Clinical and teaching laboratories spin down 200 ml bottles of blood, cell culture and water samples in a bench centrifuge. They need layers that settle flat across the bottle's foot, so the bottles must swing level as the machine runs up. We need a four-place swing-out rotor with open buckets for that centrifuge. Staff load it by hand, lift the buckets off for cleaning without tools, and take the whole rotor off with the machine's 10 mm socket key. They balance only their samples, so the rotor must run smoothly by itself.

The bottle is 57 mm in diameter, straight for 85 mm, with a foot corner of at least R8, and weighs up to 280 g full. Existing sealing caps need a rim 70.5 mm outside and 65.5 mm inside, with a 68 x 2 mm undercut entered by two 20 mm notches.

The motor shaft has a cone, 22 mm at its wide end, taper 1 in 5, 34 mm long. Its M8 threaded end stops 55 mm above the wide end. A Hall sensor 3 mm below the wide end, 28 mm off the axis, reads magnetic marks at 0, 70, 180 and 250°, which permit 5,000 rpm.

The maker is a mid-sized instrument firm with machining, sheet-metal and assembly shops, and suppliers of castings, forgings, mouldings, heat treatment and finishes.

| Item | Target or limit |
|---|---|
| Yearly volume | 400 |
| Field at the bottle's foot, 5,000 rpm | at least 3,500 x g |
| Swept diameter | 330 mm at most |
| Swept height above the cone's wide end, without ware | 145 mm at most |
| Empty mass | 3.2 kg at most |
| Drive and braking torque | 5 N·m |
| Key torque, fitting or freeing | 8 N·m at most |
| Force to lift off an empty bucket | 5 N at most |
| Life | 7 years, 20,000 full-load runs |
| Cleaning | detergent, 70% ethanol, autoclave at 121 °C for 20 minutes |

**Design reasoning**

## What 5,000 rpm asks for

At 5,000 rpm the field is 1.118e-6 x 5,000² = 27.95 x g for each millimetre of radius. The bottle's foot must therefore run at about 125 mm or more to reach 3,500 x g.

The worst load is four full buckets at that speed. A 280 g bottle with its centre of mass at 100 mm pulls outward with 0.28 x 9.81 x 27.95 x 100 = 7.7 kN. A 210 g bucket centred at 91 mm adds 5.2 kN. Two pivots share this, so each takes 6.5 kN. Every run is one load cycle, and 20,000 of them make fatigue the main concern.

## Where the pivots go

The bottle's foot sits 74 mm below the pivot, so about 51 mm of pivot radius would give the field. But neighbouring buckets need a 73 mm collar, and at 51 mm their centres are only 51 x √2 = 72 mm apart. Room between buckets decides the radius, not the field. At 67 mm the collars stand 67 x √2 - 73 = 21.8 mm apart in plan, enough for a 21 mm arm between them.

The bottle's foot then runs at 67 + 74 = 141 mm. Going further out would still fit the bowl, but would raise every pull for a field nobody asked for.

## Arms that pass under the rims

The simplest yoke is a flat cross with its arms at pivot height, pulled straight. It fails on the swing: as a bucket turns, its rim comes within 7 mm of the arm's middle plane, and half a 21 mm arm is 10.5 mm. The arms would have to shrink to about 13 mm.

So the yoke is a dish. Its floor lies at 56 mm and the pivots at 88 mm above the cone's wide end, and the rims pass inward above the arms. The price is bending. Each head takes 2 x 6.46 x cos 45° = 9.1 kN outward, well above the arm's root. The arms are therefore deep, with a belly rising at 56°, and the dish wall slopes by 21° to brace the heads.

The yoke is aluminium 7075-T6. The same shape in steel would weigh 2.8 times as much and alone exceed the 3.2 kg limit. A forging would suit the load, but dies don't pay at 400 a year. Rolled bar gives sound metal and can be turned from both sides, with the gaps, ramps, recesses and pin holes cut in one five-axis set-up. That asks for a body of revolution with round inside corners and pin holes square to the flanks.

## Buckets that hang without a latch

Pins could sit on the buckets and rest in slots in the yoke. Two 17 mm steel journals would then add about 23 g to each bucket, and the wear would fall on the yoke. I put the pins in the yoke and open grooves in the bucket's collar, so the softer, wearing face is on the piece that is easy to replace.

Each groove is flared to 25 mm at its mouth, to find the pin, and ends in a half round 17.08 mm wide on a 17 mm journal. The pull of the run presses it home. The bucket's end play is 0.4 mm. The length in contact is 4.6 mm, so the mean pressure is 6,460 / (17 x 4.6) = 83 MPa; a 10 mm journal would see 140 MPa.

An empty bucket's centre of mass lies 24 mm below the pins. Its weight gives 2.1 x 24 = 50 N·mm to bring it back from level, against about 2 N·mm of friction in the greased pins. No spring is needed. It comes to rest leaning 9°, foot outward, on the end of its gap. Hanging upright, it would need the hub cut back to 37 mm radius; leaning, it leaves metal between the arms out to 48 mm at the rest. A 20° ramp leads the foot outward as the bucket is lowered.

The bucket is 7075-T6, turned from bar, with a 57.3 mm bore 91 mm deep. Its body wall is 1.35 mm thick. Even if that wall carried the whole pull, its mean tension would be 12,900 / 249 = 52 MPa.

## Pins in short heads

Each pin is 17-4PH stainless steel, turned, aged and ground. Its 10.5 mm shank is drawn with 0.025 mm of press, near the tight end of H7/p6, and the journal's back seats on the flank. A press fit alone is not enough: at 121 °C the aluminium outgrows the steel by about 12.6e-6 x 100 x 10.5 = 0.013 mm, half the press. So an M6 flanged nut behind, drawn to 9 kN, holds the seat closed.

The flanks stand 73.6 mm apart, close to the 73 mm collar. The load's centre is then 2.6 mm from the flank and the moment there is 17 N·m. The clamped seat opens at about 9,000 x (17² + 11.5²) / (8 x 17) N·mm = 28 N·m.

## Holding on the cone and letting go

The cone slopes by 0.1 a side, less than the 0.2 to 0.35 friction I expect on it, so it will stick. A plain loose nut would leave the user pulling at the rotor. I make the nut captive under a screwed cap, with a 10 mm hexagon above it for the machine's key: six turns raise its flange to the cap, and two more jack the rotor off by 2.5 mm.

At 5 N·m the nut gives 5,000 / (0.78 + 0.84) = 3.1 kN, the two terms being the effective levers of the thread, with its lead, and of the flange, at a friction of 0.14. With friction of 0.2 the cone carries 3,100 / 0.3 x 0.2 x 9.3 mm = 19 N·m. Freeing it at a friction of 0.35 takes 3.1 x 0.25 / 0.45 = 1.7 kN, or about 3 N·m at the key.

The nut is 303 stainless and the cap 7075-T6, both turned from bar. The aluminium pieces are hard anodised and the steel ones passivated. The flanged nuts, the M8 thrust washer and four samarium-cobalt magnets, 6 x 3 mm, are bought.

## Assembly and balance

1. Bond the magnets under the hub.
2. Draw each pin into its hole from the gap, then fit its nut from outside with threadlocker, holding the pin with a 5 mm key.
3. Drop in the washer and rotor nut, and screw the cap down with removable threadlocker.
4. Balance the fitted yoke to G6.3 by drilling under the foot.
5. Grease the pins and hang four buckets matched within 0.2 g.

The mouth of each pin hole has a 0.5 mm chamfer, cut by a tool passed through the hole. The pin's R0.6 root is 11.3 mm across at the seat, so a sharp 10.5 mm mouth would hold the journal off it.

## Check against the brief

| Target | Verdict |
|---|---|
| 400 a year | Process suits: bar work and bought parts, no dedicated dies; machine hours for 400 yokes, 1,600 buckets and 3,200 pins to be worked out |
| 3,500 x g | Met: 27.95 x 141 = 3,940 x g |
| Swing to level | Met: 13.7 mm between buckets at the closest; rim to dish under 1 mm when level, as drawn; what tolerances and overshoot leave of that is to be worked out |
| Swept diameter 330 mm | Met: 301 mm over the corners of the feet, in mid-swing |
| Swept height 145 mm | Met: 127 mm, in mid-swing |
| Mass 3.2 kg | Met: about 2.8 kg |
| Drive torque 5 N·m | Met: 19 N·m at the lowest friction expected |
| Key torque 8 N·m | Tightening met, 5 N·m; freeing to be tested, as it depends on the cone's friction |
| Lift-off 5 N | Met: 2.1 N of weight and slight friction |
| Bottle, caps, shaft, sensor | Sizes met: bore 57.3 mm with an R8 foot; rim 70.5 and 65.5 mm, undercut 68 x 2 mm, notches 20 mm; cone 22 mm, 1 in 5; magnets 28 mm off the axis at the four angles. The sensor's signal, and the room in the dish for a capped bucket when level, to be tested |
| Smooth running | Not met: end play alone can shift a full 490 g bucket by 0.2 mm, or 98 g·mm, about twice what G6.3 allows the loaded rotor. Before release, pins and grooves must be reshaped so that the pull centres each bucket and the rotor, without bottles, keeps within G6.3 from run to run, and the swing tested for binding |
| Cleaning and autoclave | Steels and magnets bear 121 °C; bond and coating to be tested over repeated cycles. Ethanol harms neither metals nor anodising; alkaline detergent does, so the buyer must be asked its pH. Open: 7075-T6 weakens over many hours at 121 °C and, wet, can crack by stress corrosion under the pins' press; the loss must be worked out, and the press eased and, if that is not enough, the temper changed to T73 |
| 7 years, 20,000 runs | Not met on the stresses estimated below; to be tested in a cyclic spin test once heads and grooves are stronger |

The life is the open question. A third of the alloy's handbook yield is 168 MPa, and bar as thick as the yoke's gives less. I estimate 130 MPa on the top edge of an arm, but up to 190 MPa under the pin's contact in the groove and about 310 MPa where the press fit begins. Two nut recesses already run into each other in every head, so there is little metal left to spread that load. The short heads save mass, but a crack there or in a groove could throw a bucket at 5,000 rpm, so I can't accept them. Before release, heads and grooves must be strengthened and the pins' press eased, within the 0.4 kg left under the mass limit, until both stresses fall below a third of the yield of the bar used, and must then pass the spin test. The grooves have no room to grow at 67 mm, so the pivots must move outward within the 330 mm sweep, despite the higher pull. The model has none of these changes yet, nor the reshaping that centres the buckets: it still has the pivots at 67 mm, with the heads, pins, grooves and press described above.

The other trade-off is jacking: only the last two turns of thread carry that force. At 1.7 kN the shear in the nut's thread is 1,700 / (π x 8 x 2.5 x 0.875) = 31 MPa, against about 140 MPa at yield in annealed 303.

design.py (build123d, millimetres) builds the pieces and their assembly, and ends with product, the parts list, where each made piece names the folder of its shop programs. Its other words: bodies: what moves as one, the first standing still; joins: how the copies of a body hold; joints: a tree, each at 0 in the pose drawn; after: joints that move first; holds_by: the pair that keeps a setting, or hand, or load; stops: copies that meet at the end of a range; followers: pushed along until they touch; order: each copy with the way it comes from, and how far; show: about six seconds of the product at work; comes_out: pulls right out; part_of: the larger machine; carries: the load of its use; yearly: how many are made in a year; spec: the ratings, loads, sizes and flows of such a product; turn: leaves its place by turning.

FILE: design.py
"""Four-place swing-out centrifuge rotor, 4 x 200 ml."""
from math import cos, radians, sin, tan

from build123d import *


PLACES, FIRST_PLACE = 4, 45
EDGE = 0.5
ON_BASE = (Align.CENTER, Align.CENTER, Align.MIN)

# Bucket; its origin lies on the pivot axis
BOTTLE_D = 57
BORE_D, BODY_D, COLLAR_D, LIP_D, LIP_BORE_D = BOTTLE_D + 0.3, 60, 73, 70.5, 65.5
LIP_Z, RIM_Z, COLLAR_TOP, COLLAR_BOTTOM, BASE_Z = 20.5, 17, 11.5, -13, -79
BASE_R, COLLAR_R, STEP_H, NOTCH_W = 3, 2, 2, 20
BAYONET_D, BAYONET_H = 68, 2  # a cap's two lugs enter by the notches and turn under the lip
FLOOR_T, FLOOR_R = 5, 8
GROOVE_PLAY, GROOVE_FLOOR, GROOVE_R = 0.08, BODY_D / 2 + 0.1, 1.5  # the round end is a running fit on the pin, with room for its coat and a rounded root
MOUTH_W, FLARE_Z = 25, -3  # the flared mouth finds the pin
LEAN = 9  # at rest each bucket leans on the hub

# Yoke; its gaps lie on its own X and Y axes
YOKE_D, YOKE_H, YOKE_EDGE = 180, 100, 1
BELLY_Z, BELLY_R = 77, 35
BELLY_ANGLE, HEEL_R = 56, 20  # deep arms, against bending
FOOT_D, FOOT_H, FOOT_R = 74, 14, 3  # its underside is drilled to balance the finished yoke
DISH_D, DISH_Z, DISH_R = 138, 56, 38
DISH_ANGLE = 21  # the sloping wall braces the heads
ARM_W, CROTCH_R, FLANK_R = 21, 16, 12
GAP_W, FLANK_END = COLLAR_D + 0.6, 77  # the flanks stand close to the collar, so that the pins hardly overhang
GAP_TOP_W, TIP_X, TIP_R = 77, 80, 1.5
LEDGE_Z = 50
SLOT_W, RAMP_ANGLE, REST_Z = 72, 20, 17  # the ramp begins clear of an upright bucket and leads its foot out to the rest
PIVOT_X, PIVOT_Z = 67, 88
RECESS_D, RECESS_Y = 18, 50
CONE_D, CONE_END_D, CONE_L = 22, 15, 35  # seat for the motor shaft, taper 1 in 5
SHAFT_HOLE_D, FUNNEL_ANGLE = 9, 60  # the funnel leads the shaft's threaded end into its hole
SEAT_D, SEAT_Z = 16.3, 42  # centres the thrust washer
SOCKET_CORE_D, SOCKET_THREAD_Z, SOCKET_Z = 21, 46.5, 44.5  # tapped for the cap
MAGNET_D, MAGNET_T, MAGNET_HOLE_D, MAGNET_CIRCLE = 6, 3, 6.2, 56
MAGNET_ANGLES = (0, 70, 180, 250)  # the speed code, in opposite pairs for balance
MAGNET_SUNK = 0.5
FLANK_BEVEL = (GAP_TOP_W - GAP_W) / 2
REST_X = PIVOT_X + (PIVOT_Z - REST_Z) * tan(radians(LEAN)) - BODY_D / 2 / cos(radians(LEAN))
RAMP = Pos(REST_X, 0, REST_Z) * Rot(Y=-RAMP_ANGLE) * Pos(SLOT_W / 2)

# Pivot pin; its origin lies on the flank of the arm
JOURNAL_D, JOURNAL_L, JOURNAL_R = 17, 6.5, GROOVE_R + 0.1  # its back seats on the flank, its end guides the bucket and clears the groove's root
PIN_HOLE_D, SHANK_PRESS, SHANK_L = 10.5, 0.025, 12.5  # a press fit, H7/p6
ROOT_R, NECK_D, NECK_L = 0.6, 10.1, 1.5  # a relief under the journal keeps the press off the mouth of the hole
KEY_AF, KEY_L, KEY_HOLE_D, KEY_HOLE_L = 5, 3.5, 5.1, 4.5  # a hexagon key holds the pin while its nut is turned
TAIL_D, TAIL_PITCH, TAIL_END = 6, 1, 21  # ISO M6; its nut is drawn to 9 kN (13 N m) and set with threadlocker
TAIL_RELIEF_D, TAIL_RELIEF_L = 4.7, 1.5
PIN_NUT_AF, PIN_NUT_T, PIN_NUT_FLANGE_D, PIN_NUT_FLANGE_T = 10, 6, 14.2, 1.1  # ISO 4161 M6
GROOVE_W = JOURNAL_D + GROOVE_PLAY

# Rotor nut, the hollow post, and the cap that keeps it captive
POST_AF, POST_D, POST_TOP, POST_HOLE_D = 10, 12, 86, 6.8  # for a 10 mm socket key
FLANGE_D, FLANGE_T = 16, 3.4
SHAFT_D, SHAFT_PITCH, SHAFT_THREAD_L = 8, 1.25, 14  # ISO M8 on the motor shaft's end
NUT_TURNS, JACK_TURNS = 6, 2  # the nut rises until its flange bears on the cap, then jacks the rotor off its cone
CAP_D, CAP_H, CAP_AF = 25, 10.5, 22  # two flats for a 22 mm crowfoot spanner
CAP_THREAD_D, CAP_PITCH, CAP_THREAD_L = 22, 1, 8  # drawn to 25 N m, and sealed with a threadlocker that can be undone
CAP_RELIEF_D, CAP_RELIEF_L = 20.5, 2
CAP_NOSE_L = DISH_Z - SOCKET_Z - 0.2  # the nose carries the wall of the seat on upward, so that the washer cannot slip aside
CAP_HOLE_D, CAP_HOLE_EDGE = POST_D + 0.2, 0.2
WASHER_BORE, WASHER_D, WASHER_T = 8.4, 16, 1.6  # ISO 7089 M8
NUT_Z = SEAT_Z + WASHER_T
NUT_L, HEX_Z = POST_TOP - NUT_Z, DISH_Z + CAP_H - NUT_Z
CAP_CEILING = NUT_Z + FLANGE_T + NUT_TURNS * SHAFT_PITCH - DISH_Z

# End of the centrifuge's motor shaft, from the wide end of its cone up
SHAFT_CONE_L, CONE_PRESS = CONE_L - 1, 0.002  # the cone stops short of the funnel, and is wedged by the tightened nut
SHAFT_L, STUD_L, SHAFT_EDGE = 55, 16, 0.8  # its threaded end holds the nut through the free and the jacking turns


def corners(sketch, *points):
    """The vertices of a sketch that lie at these points."""
    return [sketch.vertices().sort_by_distance(p)[0] for p in points]


def pin_places(y):
    """The eight pivot axes at y from the middle of their gaps, with Z pointing away from the gap."""
    return [Rot(Z=k * 360 / PLACES) * Pos(PIVOT_X, side * y, PIVOT_Z) * Rot(X=-90 * side) for k in range(PLACES) for side in (1, -1)]


def magnet_places():
    return [Rot(Z=angle) * Pos(MAGNET_CIRCLE / 2, 0, MAGNET_SUNK) for angle in MAGNET_ANGLES]


def yoke_section():
    """Half section of the turned bowl, as (radius, height)."""
    rim, dish, foot = YOKE_D / 2, DISH_D / 2, FOOT_D / 2
    thread, core, seat, hole = (d / 2 for d in (CAP_THREAD_D, SOCKET_CORE_D, SEAT_D, SHAFT_HOLE_D))
    knee = (rim, BELLY_Z - BELLY_R * tan(radians(90 - BELLY_ANGLE) / 2))
    heel = (rim - (knee[1] - FOOT_H) / tan(radians(BELLY_ANGLE)), FOOT_H)
    hollow = (dish - (YOKE_H - DISH_Z) * tan(radians(DISH_ANGLE)), DISH_Z)
    throat = (hole, CONE_L + (CONE_END_D / 2 - hole) / tan(radians(FUNNEL_ANGLE / 2)))
    with BuildSketch() as section:
        Polygon((CONE_D / 2, 0), (foot, 0), (foot, FOOT_H), heel, knee, (rim, YOKE_H), (dish, YOKE_H), hollow,
                (thread, DISH_Z), (thread, SOCKET_THREAD_Z), (core, SOCKET_THREAD_Z), (core, SOCKET_Z), (seat, SOCKET_Z),
                (seat, SEAT_Z), (hole, SEAT_Z), throat, (CONE_END_D / 2, CONE_L), align=None)
        fillet(corners(section, knee), BELLY_R)
        fillet(corners(section, hollow), DISH_R)
        fillet(corners(section, heel), HEEL_R)
        fillet(corners(section, (foot, FOOT_H)), FOOT_R)
        chamfer(corners(section, (rim, YOKE_H), (foot, 0), (CONE_D / 2, 0)), YOKE_EDGE)
        chamfer(corners(section, (dish, YOKE_H)), EDGE)
    return section.sketch


def gap_corners():
    """Plan of the gap on +X above the ledge, as (x, y, radius): the sides of two arms, the flanks of their heads and the tips."""
    crotch, half, tip, out = ARM_W / 2 / sin(radians(45)), GAP_W / 2, GAP_TOP_W / 2, YOKE_D / 2 + 20
    side = [(crotch + half, half, FLANK_R), (FLANK_END, half, 0), (TIP_X, tip, TIP_R), (TIP_X, tip + 15, 0), (out, tip + 15, 0)]
    return [(crotch, 0, CROTCH_R), *[(x, -y, r) for x, y, r in side], *side[::-1]]


def make_yoke():
    section = yoke_section()
    with BuildSketch() as gap:
        Polygon(*[(x, y) for x, y, _ in gap_corners()], align=None)
        for x, y, radius in gap_corners():
            if radius:
                fillet(corners(gap, (x, y)), radius)
    with BuildPart() as yoke:
        with BuildSketch(Plane.XZ):
            add(section)
        revolve()
        with BuildSketch(Plane.XY.offset(LEDGE_Z)):
            with PolarLocations(0, PLACES):
                add(gap.sketch)
        extrude(amount=YOKE_H, mode=Mode.SUBTRACT)
        # bevels along the flanks lead the buckets in
        with BuildSketch(Plane.YZ, Plane.XZ):
            with Locations((0, YOKE_H)):
                Trapezoid(GAP_W + 4 * FLANK_BEVEL, 2 * FLANK_BEVEL, 45, rotation=180)
        extrude(amount=YOKE_D / 2, both=True, mode=Mode.SUBTRACT)
        # below the ledge each gap has a round end: a ramp, at whose lower edge the bucket rests
        with PolarLocations(REST_X + SLOT_W / 2, PLACES):
            Cylinder(SLOT_W / 2, LEDGE_Z, align=ON_BASE, mode=Mode.SUBTRACT)
        with PolarLocations(0, PLACES), Locations(RAMP):
            Cylinder(SLOT_W / 2, YOKE_H, mode=Mode.SUBTRACT)
        with Locations(pin_places(RECESS_Y)):
            Cylinder(RECESS_D / 2, YOKE_D / 2 - RECESS_Y, align=ON_BASE, mode=Mode.SUBTRACT)
            Cylinder(PIN_HOLE_D / 2, 2 * RECESS_Y, mode=Mode.SUBTRACT)
        # a chamfer of EDGE at the mouth of each pin hole clears the root of the pin
        with Locations(pin_places(GAP_W / 2)):
            Cone(PIN_HOLE_D / 2 + 3 * EDGE, PIN_HOLE_D / 2 - EDGE, 4 * EDGE, mode=Mode.SUBTRACT)
        with Locations(magnet_places()):
            Cylinder(MAGNET_HOLE_D / 2, 2 * MAGNET_T, mode=Mode.SUBTRACT)
    return yoke.part


def bucket_section():
    """Half section of the turned cup, as (radius, height)."""
    bore, body, collar, lip, lip_bore = (d / 2 for d in (BORE_D, BODY_D, COLLAR_D, LIP_D, LIP_BORE_D))
    floor, step = BASE_Z + FLOOR_T, (lip, COLLAR_TOP + STEP_H)
    with BuildSketch() as section:
        Polygon((0, BASE_Z), (body, BASE_Z), (body, COLLAR_BOTTOM), (collar, COLLAR_BOTTOM), (collar, COLLAR_TOP), step,
                (lip, LIP_Z), (lip_bore, LIP_Z), (lip_bore, RIM_Z), (bore, RIM_Z), (bore, floor), (0, floor), align=None)
        fillet(corners(section, (body, BASE_Z)), BASE_R)
        fillet(corners(section, (bore, floor)), FLOOR_R)
        fillet(corners(section, (body, COLLAR_BOTTOM), step), COLLAR_R)
        chamfer(corners(section, (collar, COLLAR_BOTTOM), (lip, LIP_Z), (lip_bore, LIP_Z), (bore, RIM_Z)), EDGE)
    return section.sketch


def groove_side():
    """One side of a groove as (across, height), from its round end down to beyond its mouth."""
    half, out = GROOVE_W / 2, 2 * COLLAR_BOTTOM - FLARE_Z
    return [(half, 0), (half, FLARE_Z), (MOUTH_W - half, out)]


def make_bucket():
    section, side = bucket_section(), groove_side()
    with BuildPart() as groove:
        with BuildSketch(Plane.XZ.offset(GROOVE_FLOOR)):
            with BuildLine():
                Polyline(*side)
                ThreePointArc(side[0], (0, GROOVE_W / 2), (-side[0][0], side[0][1]))
                Polyline(*[(-x, z) for x, z in side], side[-1])
            make_face()
        extrude(amount=COLLAR_D / 2, dir=(0, -1, 0))
        fillet(groove.faces().sort_by(Axis.Y)[-1].edges().sort_by(Axis.Z)[1:], GROOVE_R)
    with BuildPart() as bucket:
        with BuildSketch(Plane.XZ):
            add(section)
        revolve()
        # a bayonet for a cap: an undercut inside the lip, and two notches through it
        with Locations((0, 0, RIM_Z)):
            Cylinder(BAYONET_D / 2, BAYONET_H, align=ON_BASE, mode=Mode.SUBTRACT)
            Box(COLLAR_D, NOTCH_W, LIP_Z - RIM_Z, align=ON_BASE, mode=Mode.SUBTRACT)
        # two grooves, open below, whose round ends hang on the pins
        with PolarLocations(0, 2):
            add(groove.part, mode=Mode.SUBTRACT)
    return bucket.part


def pin_section(stock=0):
    """Half section of the pin; with stock for grinding on journal, seat and shank, it has no neck yet."""
    journal, shank = JOURNAL_D / 2 + stock, (PIN_HOLE_D + SHANK_PRESS) / 2 + stock
    relief, tail, thread = TAIL_RELIEF_D / 2, TAIL_D / 2, SHANK_L + TAIL_RELIEF_L
    neck = [(shank, stock)] if stock else [(NECK_D / 2, 0), (NECK_D / 2, NECK_L / 2), (shank, NECK_L)]
    with BuildSketch() as section:
        Polygon((0, -JOURNAL_L), (journal, -JOURNAL_L), (journal, stock), *neck, (shank, SHANK_L - EDGE), (shank - EDGE / 2, SHANK_L),
                (relief, SHANK_L), (relief, thread), (tail, thread), (tail, TAIL_END), (0, TAIL_END), align=None)
        fillet(corners(section, neck[0]), ROOT_R)
        fillet(corners(section, (journal, -JOURNAL_L)), JOURNAL_R + stock)
        chamfer(corners(section, (tail, TAIL_END)), tail - relief)
    return section.sketch


def make_pivot_pin():
    section = pin_section()
    with BuildPart() as pin:
        with BuildSketch(Plane.XZ):
            add(section)
        revolve()
        with Locations((0, 0, -JOURNAL_L)):
            Cylinder(KEY_HOLE_D / 2, KEY_HOLE_L, align=ON_BASE, mode=Mode.SUBTRACT)
        with BuildSketch(Plane.XY.offset(-JOURNAL_L)):
            RegularPolygon(KEY_AF / 2, 6, major_radius=False)
        extrude(amount=KEY_L, mode=Mode.SUBTRACT)
    return pin.part


def nut_section():
    """Half section of the rotor nut before its hexagon is milled."""
    flange, post, thread, hole = (d / 2 for d in (FLANGE_D, POST_D, SHAFT_D, POST_HOLE_D))
    with BuildSketch() as section:
        Polygon((thread, 0), (flange, 0), (flange, FLANGE_T), (post, FLANGE_T), (post, NUT_L), (hole, NUT_L),
                (hole, SHAFT_THREAD_L), (thread, SHAFT_THREAD_L), align=None)
        chamfer(corners(section, (post, NUT_L)), (POST_D - POST_AF) / 2 - 0.2)
        chamfer(corners(section, (thread, 0), (flange, 0), (flange, FLANGE_T)), EDGE)
    return section.sketch


def make_rotor_nut():
    section = nut_section()
    with BuildPart() as nut:
        with BuildSketch(Plane.XZ):
            add(section)
        revolve()
        with BuildSketch(Plane.XY.offset(HEX_Z)):
            Circle(FLANGE_D / 2)
            RegularPolygon(POST_AF / 2, 6, major_radius=False, mode=Mode.SUBTRACT)
        extrude(amount=NUT_L, mode=Mode.SUBTRACT)
    return nut.part


def cap_section():
    """Half section of the cap; it seats on the dish at height 0."""
    cap, thread, relief, bore, hole = (d / 2 for d in (CAP_D, CAP_THREAD_D, CAP_RELIEF_D, SEAT_D, CAP_HOLE_D))
    with BuildSketch() as section:
        Polygon((bore, -CAP_NOSE_L), (relief, -CAP_NOSE_L), (relief, -CAP_THREAD_L), (thread, thread - relief - CAP_THREAD_L),
                (thread, -CAP_RELIEF_L), (relief, -CAP_RELIEF_L), (relief, 0), (cap, 0),
                (cap, CAP_H), (hole, CAP_H), (hole, CAP_CEILING), (bore, CAP_CEILING), align=None)
        chamfer(corners(section, (cap, CAP_H), (relief, -CAP_NOSE_L)), EDGE)
        chamfer(corners(section, (hole, CAP_CEILING)), CAP_HOLE_EDGE)
    return section.sketch


def make_nut_cap():
    section = cap_section()
    with BuildPart() as cap:
        with BuildSketch(Plane.XZ):
            add(section)
        revolve()
        with BuildSketch():
            Circle(CAP_D)
            Rectangle(2 * CAP_D, CAP_AF, mode=Mode.SUBTRACT)
        extrude(amount=CAP_H, mode=Mode.SUBTRACT)
    return cap.part


def make_pin_nut():
    flat, flange = PIN_NUT_AF / 2, PIN_NUT_FLANGE_D / 2
    with BuildPart() as nut:
        with BuildSketch():
            RegularPolygon(flat, 6, major_radius=False, rotation=30)
        extrude(amount=PIN_NUT_T)
        with BuildSketch(Plane.XZ):
            Polygon((flat - 0.3, PIN_NUT_T), (flange, PIN_NUT_T - 1.4), (flange, PIN_NUT_T), align=None)
        revolve(mode=Mode.SUBTRACT)
        with BuildSketch(Plane.XZ):
            Polygon((0, 0), (flange, 0), (flange, PIN_NUT_FLANGE_T), (0, PIN_NUT_FLANGE_T + flange * tan(radians(20))), align=None)
        revolve()
        Hole(TAIL_D / 2)
    return nut.part


def make_thrust_washer():
    with BuildPart() as washer:
        Cylinder(WASHER_D / 2, WASHER_T, align=ON_BASE)
        Hole(WASHER_BORE / 2)
    return washer.part


def make_magnet():
    with BuildPart() as magnet:
        Cylinder(MAGNET_D / 2, MAGNET_T, align=ON_BASE)
    return magnet.part


def make_motor_shaft():
    wide, thread = (CONE_D + CONE_PRESS) / 2, SHAFT_D / 2
    narrow = wide - (CONE_D - CONE_END_D) / 2 * SHAFT_CONE_L / CONE_L
    with BuildPart() as shaft:
        with BuildSketch(Plane.XZ) as section:
            Polygon((0, 0), (wide, 0), (narrow, SHAFT_CONE_L), (thread, SHAFT_CONE_L), (thread, SHAFT_L), (0, SHAFT_L), align=None)
            chamfer(corners(section, (narrow, SHAFT_CONE_L), (thread, SHAFT_L)), SHAFT_EDGE)
        revolve()
    return shaft.part


ROTOR = Rot(Z=FIRST_PLACE)
HANGS = [ROTOR * Rot(Z=k * 360 / PLACES) * Pos(PIVOT_X, 0, PIVOT_Z) * Rot(Y=-LEAN) for k in range(PLACES)]

if __name__ == "__main__":
    bucket, pin, pin_nut, magnet = make_bucket(), make_pivot_pin(), make_pin_nut(), make_magnet()
    assembly = Compound(children=[
        ROTOR * make_yoke(),  # Yoke-1
        *[place * bucket for place in HANGS],  # Bucket
        *[ROTOR * place * pin for place in pin_places(GAP_W / 2)],  # Pivot pin
        *[ROTOR * place * pin_nut for place in pin_places(RECESS_Y)],  # Pin nut
        *[ROTOR * place * magnet for place in magnet_places()],  # Coding magnet
        Pos(Z=SEAT_Z) * make_thrust_washer(),  # Thrust washer-1
        Pos(Z=NUT_Z) * make_rotor_nut(),  # Rotor nut-1
        Pos(Z=DISH_Z) * make_nut_cap(),  # Nut cap-1
        Pos() * make_motor_shaft(),  # Motor shaft-1
    ])

UP, DOWN = [0, 0, 1], [0, 0, -1]
LEVEL, LIFT, UNSCREWED, JACKED = 90 - LEAN, 100, 360 * NUT_TURNS, 360 * (NUT_TURNS + JACK_TURNS)
JACK_LIFT = JACK_TURNS * SHAFT_PITCH
BUCKETS = list(enumerate(map(Plane, HANGS), 1))
PINS = list(enumerate((Plane(ROTOR * place) for place in pin_places(GAP_W / 2 - JOURNAL_L / 2)), 1))
MAGNETS = [f"Coding magnet-{n}" for n in range(1, len(MAGNET_ANGLES) + 1)]
FITTINGS = ["Thrust washer-1", "Nut cap-1", *MAGNETS, *[f"{piece}-{n}" for n, _ in PINS for piece in ("Pivot pin", "Pin nut")]]
ON_CONE, ON_FLANGE = ["Yoke-1", "Motor shaft-1"], ["Nut cap-1", "Rotor nut-1"]

# Ratings: 200 ml at 1.2 g/ml and its bottle in each bucket, level, at top speed
RPM, LOAD_KG, LOAD_Z, BUCKET_KG, BUCKET_Z = 5000, 0.28, -33, 0.21, -24  # Z: centres of mass, from the pivot
YOKE_KG, ARM_X = 2, 50  # with its fittings; X: the centre of mass of one quarter, from the axis
G_PER_MM = 1.118e-6 * RPM**2
LOAD_PULL, BUCKET_PULL, ARM_PULL = (9.81 * G_PER_MM * kg * radius for kg, radius in (
    (LOAD_KG, PIVOT_X - LOAD_Z), (BUCKET_KG, PIVOT_X - BUCKET_Z), (YOKE_KG / PLACES, ARM_X)))
PIN_PULL = (LOAD_PULL + BUCKET_PULL) / 2
BUCKET_N, YOKE_N, FIX_NMM = round(9.81 * BUCKET_KG, 1), round(9.81 * YOKE_KG), 5000

ARMS = [Plane(Rot(Z=k * 360 / PLACES) * Pos(ARM_X, 0, DISH_Z)) for k in range(PLACES)]
ON_HEAD = [0, -YOKE_D / 2, BELLY_Z]
ON_POST = [0, -POST_AF / 2, POST_TOP - 5]
ON_COLLAR = (HANGS[0] * Pos(COLLAR_D / 2)).position
FOOT_GRIP = -BASE_Z - 10  # from the pivot to where two fingers take the sides of a bucket's foot
ON_BODY = (HANGS[0] * Pos(0, BODY_D / 2, -FOOT_GRIP)).position
NUT_ACT = {"joint": "fix", "grip": "Rotor nut-1", "at": ON_POST, "hold": "Yoke-1", "source": "worked",
           "by": [["Rotor nut-1", "Thrust washer-1"], ["Rotor nut-1", "Motor shaft-1"]]}
HANG_ACT = {"joint": "hang1.slide", "grip": "Bucket-1", "at": ON_COLLAR, "hold": "Yoke-1", "by": [["Bucket-1", "Pivot pin-1"], "grease"], "source": "worked"}
WARE_ACT = {"mate": "200 ml bottle", "hold": "Bucket-1", "by": ["weight of the full bottle"], "source": "worked"}

product = {
    "name": "Four-place swing-out centrifuge rotor",
    "yearly": 400,
    "part_of": "bench centrifuge",
    "pieces": {
        "Yoke": {"folder": "yoke", "material": "aluminium 7075-T6", "finish": "black anodised aluminium",
                 "threads": [{"male": False, "d": CAP_THREAD_D, "pitch": CAP_PITCH, "from": [0, 0, DISH_Z], "to": [0, 0, SOCKET_THREAD_Z]}]},
        "Bucket": {"folder": "bucket", "material": "aluminium 7075-T6", "finish": "black anodised aluminium"},
        "Pivot pin": {"folder": "pivot_pin", "material": "stainless steel 17-4PH", "finish": "stainless steel",
                      "threads": [{"male": True, "d": TAIL_D, "pitch": TAIL_PITCH, "from": [0, 0, TAIL_END], "to": [0, 0, SHANK_L + TAIL_RELIEF_L]}]},
        "Rotor nut": {"folder": "rotor_nut", "material": "stainless steel 303", "finish": "stainless steel",
                      "threads": [{"male": False, "d": SHAFT_D, "pitch": SHAFT_PITCH, "from": [0, 0, 0], "to": [0, 0, SHAFT_THREAD_L]}]},
        "Nut cap": {"folder": "nut_cap", "material": "aluminium 7075-T6", "finish": "black anodised aluminium",
                    "threads": [{"male": True, "d": CAP_THREAD_D, "pitch": CAP_PITCH, "from": [0, 0, -CAP_RELIEF_L], "to": [0, 0, -CAP_THREAD_L]}]},
        "Pin nut": {"bought": "hexagon flange nut ISO 4161 M6, A4-80", "material": "stainless steel 316", "finish": "stainless steel", "grams": 3.3,
                    "threads": [{"male": False, "d": TAIL_D, "pitch": TAIL_PITCH, "from": [0, 0, 0], "to": [0, 0, PIN_NUT_T]}]},
        "Thrust washer": {"bought": "ISO7089 M8", "material": "stainless steel 316", "finish": "stainless steel"},
        "Coding magnet": {"bought": "samarium-cobalt disc magnet 6 x 3, 250 C", "finish": "chrome", "grams": 0.7},
        # The shaft belongs to the centrifuge's motor, and is not supplied with the rotor
        "Motor shaft": {"bought": "end of the centrifuge's motor shaft, cone 22, 1 in 5, M8", "material": "stainless steel 420", "finish": "stainless steel",
                        "threads": [{"male": True, "d": SHAFT_D, "pitch": SHAFT_PITCH, "from": [0, 0, SHAFT_L], "to": [0, 0, SHAFT_L - STUD_L]}]},
    },
    "bodies": {"shaft": ["Motor shaft-1"], "yoke": ["Yoke-1", *FITTINGS], "nut": ["Rotor nut-1"],
               **{f"bucket {n}": [f"Bucket-{n}"] for n, _ in BUCKETS}},
    # Heat-resistant epoxy on the magnets, threadlocker on the cap and the pin nuts
    "joins": [*[[copy, "Yoke-1", "glue"] for copy in (*MAGNETS, "Nut cap-1")], *[[f"Pin nut-{n}", f"Pivot pin-{n}", "glue"] for n, _ in PINS],
              *[[f"Pivot pin-{n}", "Yoke-1", "press"] for n, _ in PINS]],
    "joints": [
        {"name": "fix", "type": "screw", "on": "shaft", "moves": "nut", "at": [0, 0, NUT_Z], "axis": UP, "pitch": SHAFT_PITCH,
         "range": [0, JACKED], "comes_out": True},
        # Once the nut has left the thread, the yoke is lifted off the shaft with the nut captive in it
        {"name": "seat", "type": "slide", "on": "shaft", "moves": "yoke", "at": [0, 0, 0], "axis": UP,
         "range": [0, SHAFT_L], "after": {"fix": JACKED}, "comes_out": True, "holds_by": ON_CONE},
        # No stop at level: the balance of forces ends the swing, and a bucket tipped further by hand slides off its pins
        *[{"name": f"hang{n}", "type": "turn-slide", "on": "yoke", "moves": f"bucket {n}", "at": hang.origin, "axis": hang.z_dir, "about": -hang.y_dir,
           "range": {"slide": [0, LIFT], "turn": [0, LEVEL]}, "comes_out": True, "holds_by": "load"} for n, hang in BUCKETS],
    ],
    "stops": [{"joint": "fix", "at": 0, "between": ["Rotor nut-1", "Thrust washer-1"]},
              {"joint": "seat", "at": 0, "between": ON_CONE},
              *[{"joint": f"hang{n}.slide", "at": 0, "between": [f"Bucket-{n}", f"Pivot pin-{2 * n}"]} for n, _ in BUCKETS],
              *[{"joint": f"hang{n}.turn", "at": 0, "between": [f"Bucket-{n}", "Yoke-1"]} for n, _ in BUCKETS]],
    # In the jacking turns the nut's flange lifts the yoke by its cap
    "followers": [{"joint": "seat", "between": ON_FLANGE, "toward": -1}],
    "order": [
        {"put": ["Yoke-1"]},
        {"put": MAGNETS, "from": DOWN, "travel": 10},
        *[{"put": [f"{piece}-{n}"], "from": pivot.z_dir * way, "travel": 30}
          for n, pivot in PINS for piece, way in (("Pivot pin", -1), ("Pin nut", 1))],
        *[{"put": [copy], "from": UP, "travel": 60} for copy in ("Thrust washer-1", "Rotor nut-1", "Nut cap-1")],
        {"put": ["Motor shaft-1"], "from": DOWN, "travel": 60},
        *[{"put": [f"Bucket-{n}"], "from": hang.z_dir, "travel": LIFT + 10} for n, hang in BUCKETS],
    ],
    "show": [{"move": {f"hang{n}.turn": LEVEL for n, _ in BUCKETS}, "seconds": 1.6},
             {"move": {f"hang{n}.turn": LEVEL for n, _ in BUCKETS}, "seconds": 1},
             {"move": {f"hang{n}.turn": 0 for n, _ in BUCKETS}, "seconds": 1.6},
             {"move": {"hang1.slide": LIFT, "fix": 720}, "seconds": 1.1},
             {"move": {"hang1.slide": 0, "fix": 0}, "seconds": 1.1}],
    "carries": [{"on": [f"Bucket-{n}"], "newtons": 9.81 * LOAD_KG} for n, _ in BUCKETS],
    "spec": {
        "size": [YOKE_D, YOKE_D, None], "grams": 2800, "rpm": RPM, "rcf": round(G_PER_MM * (PIVOT_X - BASE_Z - FLOOR_T), -1),
        "mates": [["Rotor nut-1", "M8"]],
        # Samples stay in their bottles; the buckets meet spills and cleaning only
        "wetted": [f"Bucket-{n}" for n, _ in BUCKETS], "meets": ["water", "ethanol", "autoclave"], "range_c": [-20, 121],
        "loads": [*[{"on": f"Pivot pin-{n}", "newtons": round(PIN_PULL), "way": pivot.x_dir, "at": pivot.origin} for n, pivot in PINS],
                  *[{"on": "Yoke-1", "newtons": round(ARM_PULL), "way": arm.x_dir, "at": arm.origin} for arm in ARMS],
                  *[{"on": "Bucket-1", "newtons": round(pull), "way": -BUCKETS[0][1].z_dir, "at": (HANGS[0] * Pos(x, 0, z)).position}
                    for pull, x, z in ((LOAD_PULL, 0, BASE_Z + FLOOR_T), *((BUCKET_PULL / 2, side * BODY_D / 2, BUCKET_Z) for side in (1, -1)))],
                  {"joint": "fix", "newton_metres": FIX_NMM / 1000}],
        "acts": [
            {"act": "lift", "joint": "seat", "from": JACK_LIFT, "to": SHAFT_L, "grip": "Yoke-1", "at": ON_HEAD, "hold": "Motor shaft-1",
             "by": ["weight, without the buckets"], "curve": [[JACK_LIFT, YOKE_N], [SHAFT_L, YOKE_N]], "source": "worked"},
            {"act": "rotor fix", **NUT_ACT, "from": JACKED, "to": 0, "curve": [[JACKED, 20], [45, 40], [20, 2000], [0, FIX_NMM]]},
            {"act": "bucket hang", **HANG_ACT, "from": LIFT, "to": 0, "curve": [[LIFT, -BUCKET_N], [-COLLAR_BOTTOM, -BUCKET_N], [0, 0.2 - BUCKET_N]]},
            {"act": "try the swing", **HANG_ACT, "joint": "hang1.turn", "at": ON_BODY, "from": 0, "to": LEVEL,
             "curve": [[a, round(BUCKET_N * -BUCKET_Z * sin(radians(a + LEAN)) / FOOT_GRIP + 0.02, 2)] for a in range(0, LEVEL + 1, 27)]},
            {"act": "bottle into bucket", **WARE_ACT, "curve": [[0, -2.7], [RIM_Z - BASE_Z - FLOOR_T, -2.7]]},
            {"act": "tube from hole", **WARE_ACT, "curve": [[0, 3], [5, 2.8], [RIM_Z - BASE_Z - FLOOR_T, 2.7]]},
            {"act": "bucket lift off", **HANG_ACT, "from": 0, "to": LIFT, "curve": [[0, BUCKET_N + 0.3], [-COLLAR_BOTTOM, BUCKET_N], [LIFT, BUCKET_N]]},
            {"act": "rotor release", **NUT_ACT, "from": 0, "to": UNSCREWED, "curve": [[0, 4000], [20, 1500], [45, 40], [UNSCREWED - 15, 20], [UNSCREWED, 3000]]},
            # The nut turns on against the cap: the cone lets go within a few degrees, and the thread then lifts the yoke until it runs out
            {"act": "jack the rotor free", **NUT_ACT, "from": UNSCREWED, "to": JACKED, "by": [ON_CONE, ON_FLANGE],
             "curve": [[UNSCREWED, 3000], [UNSCREWED + 10, 40], [JACKED, 40]]},
        ],
    },
}
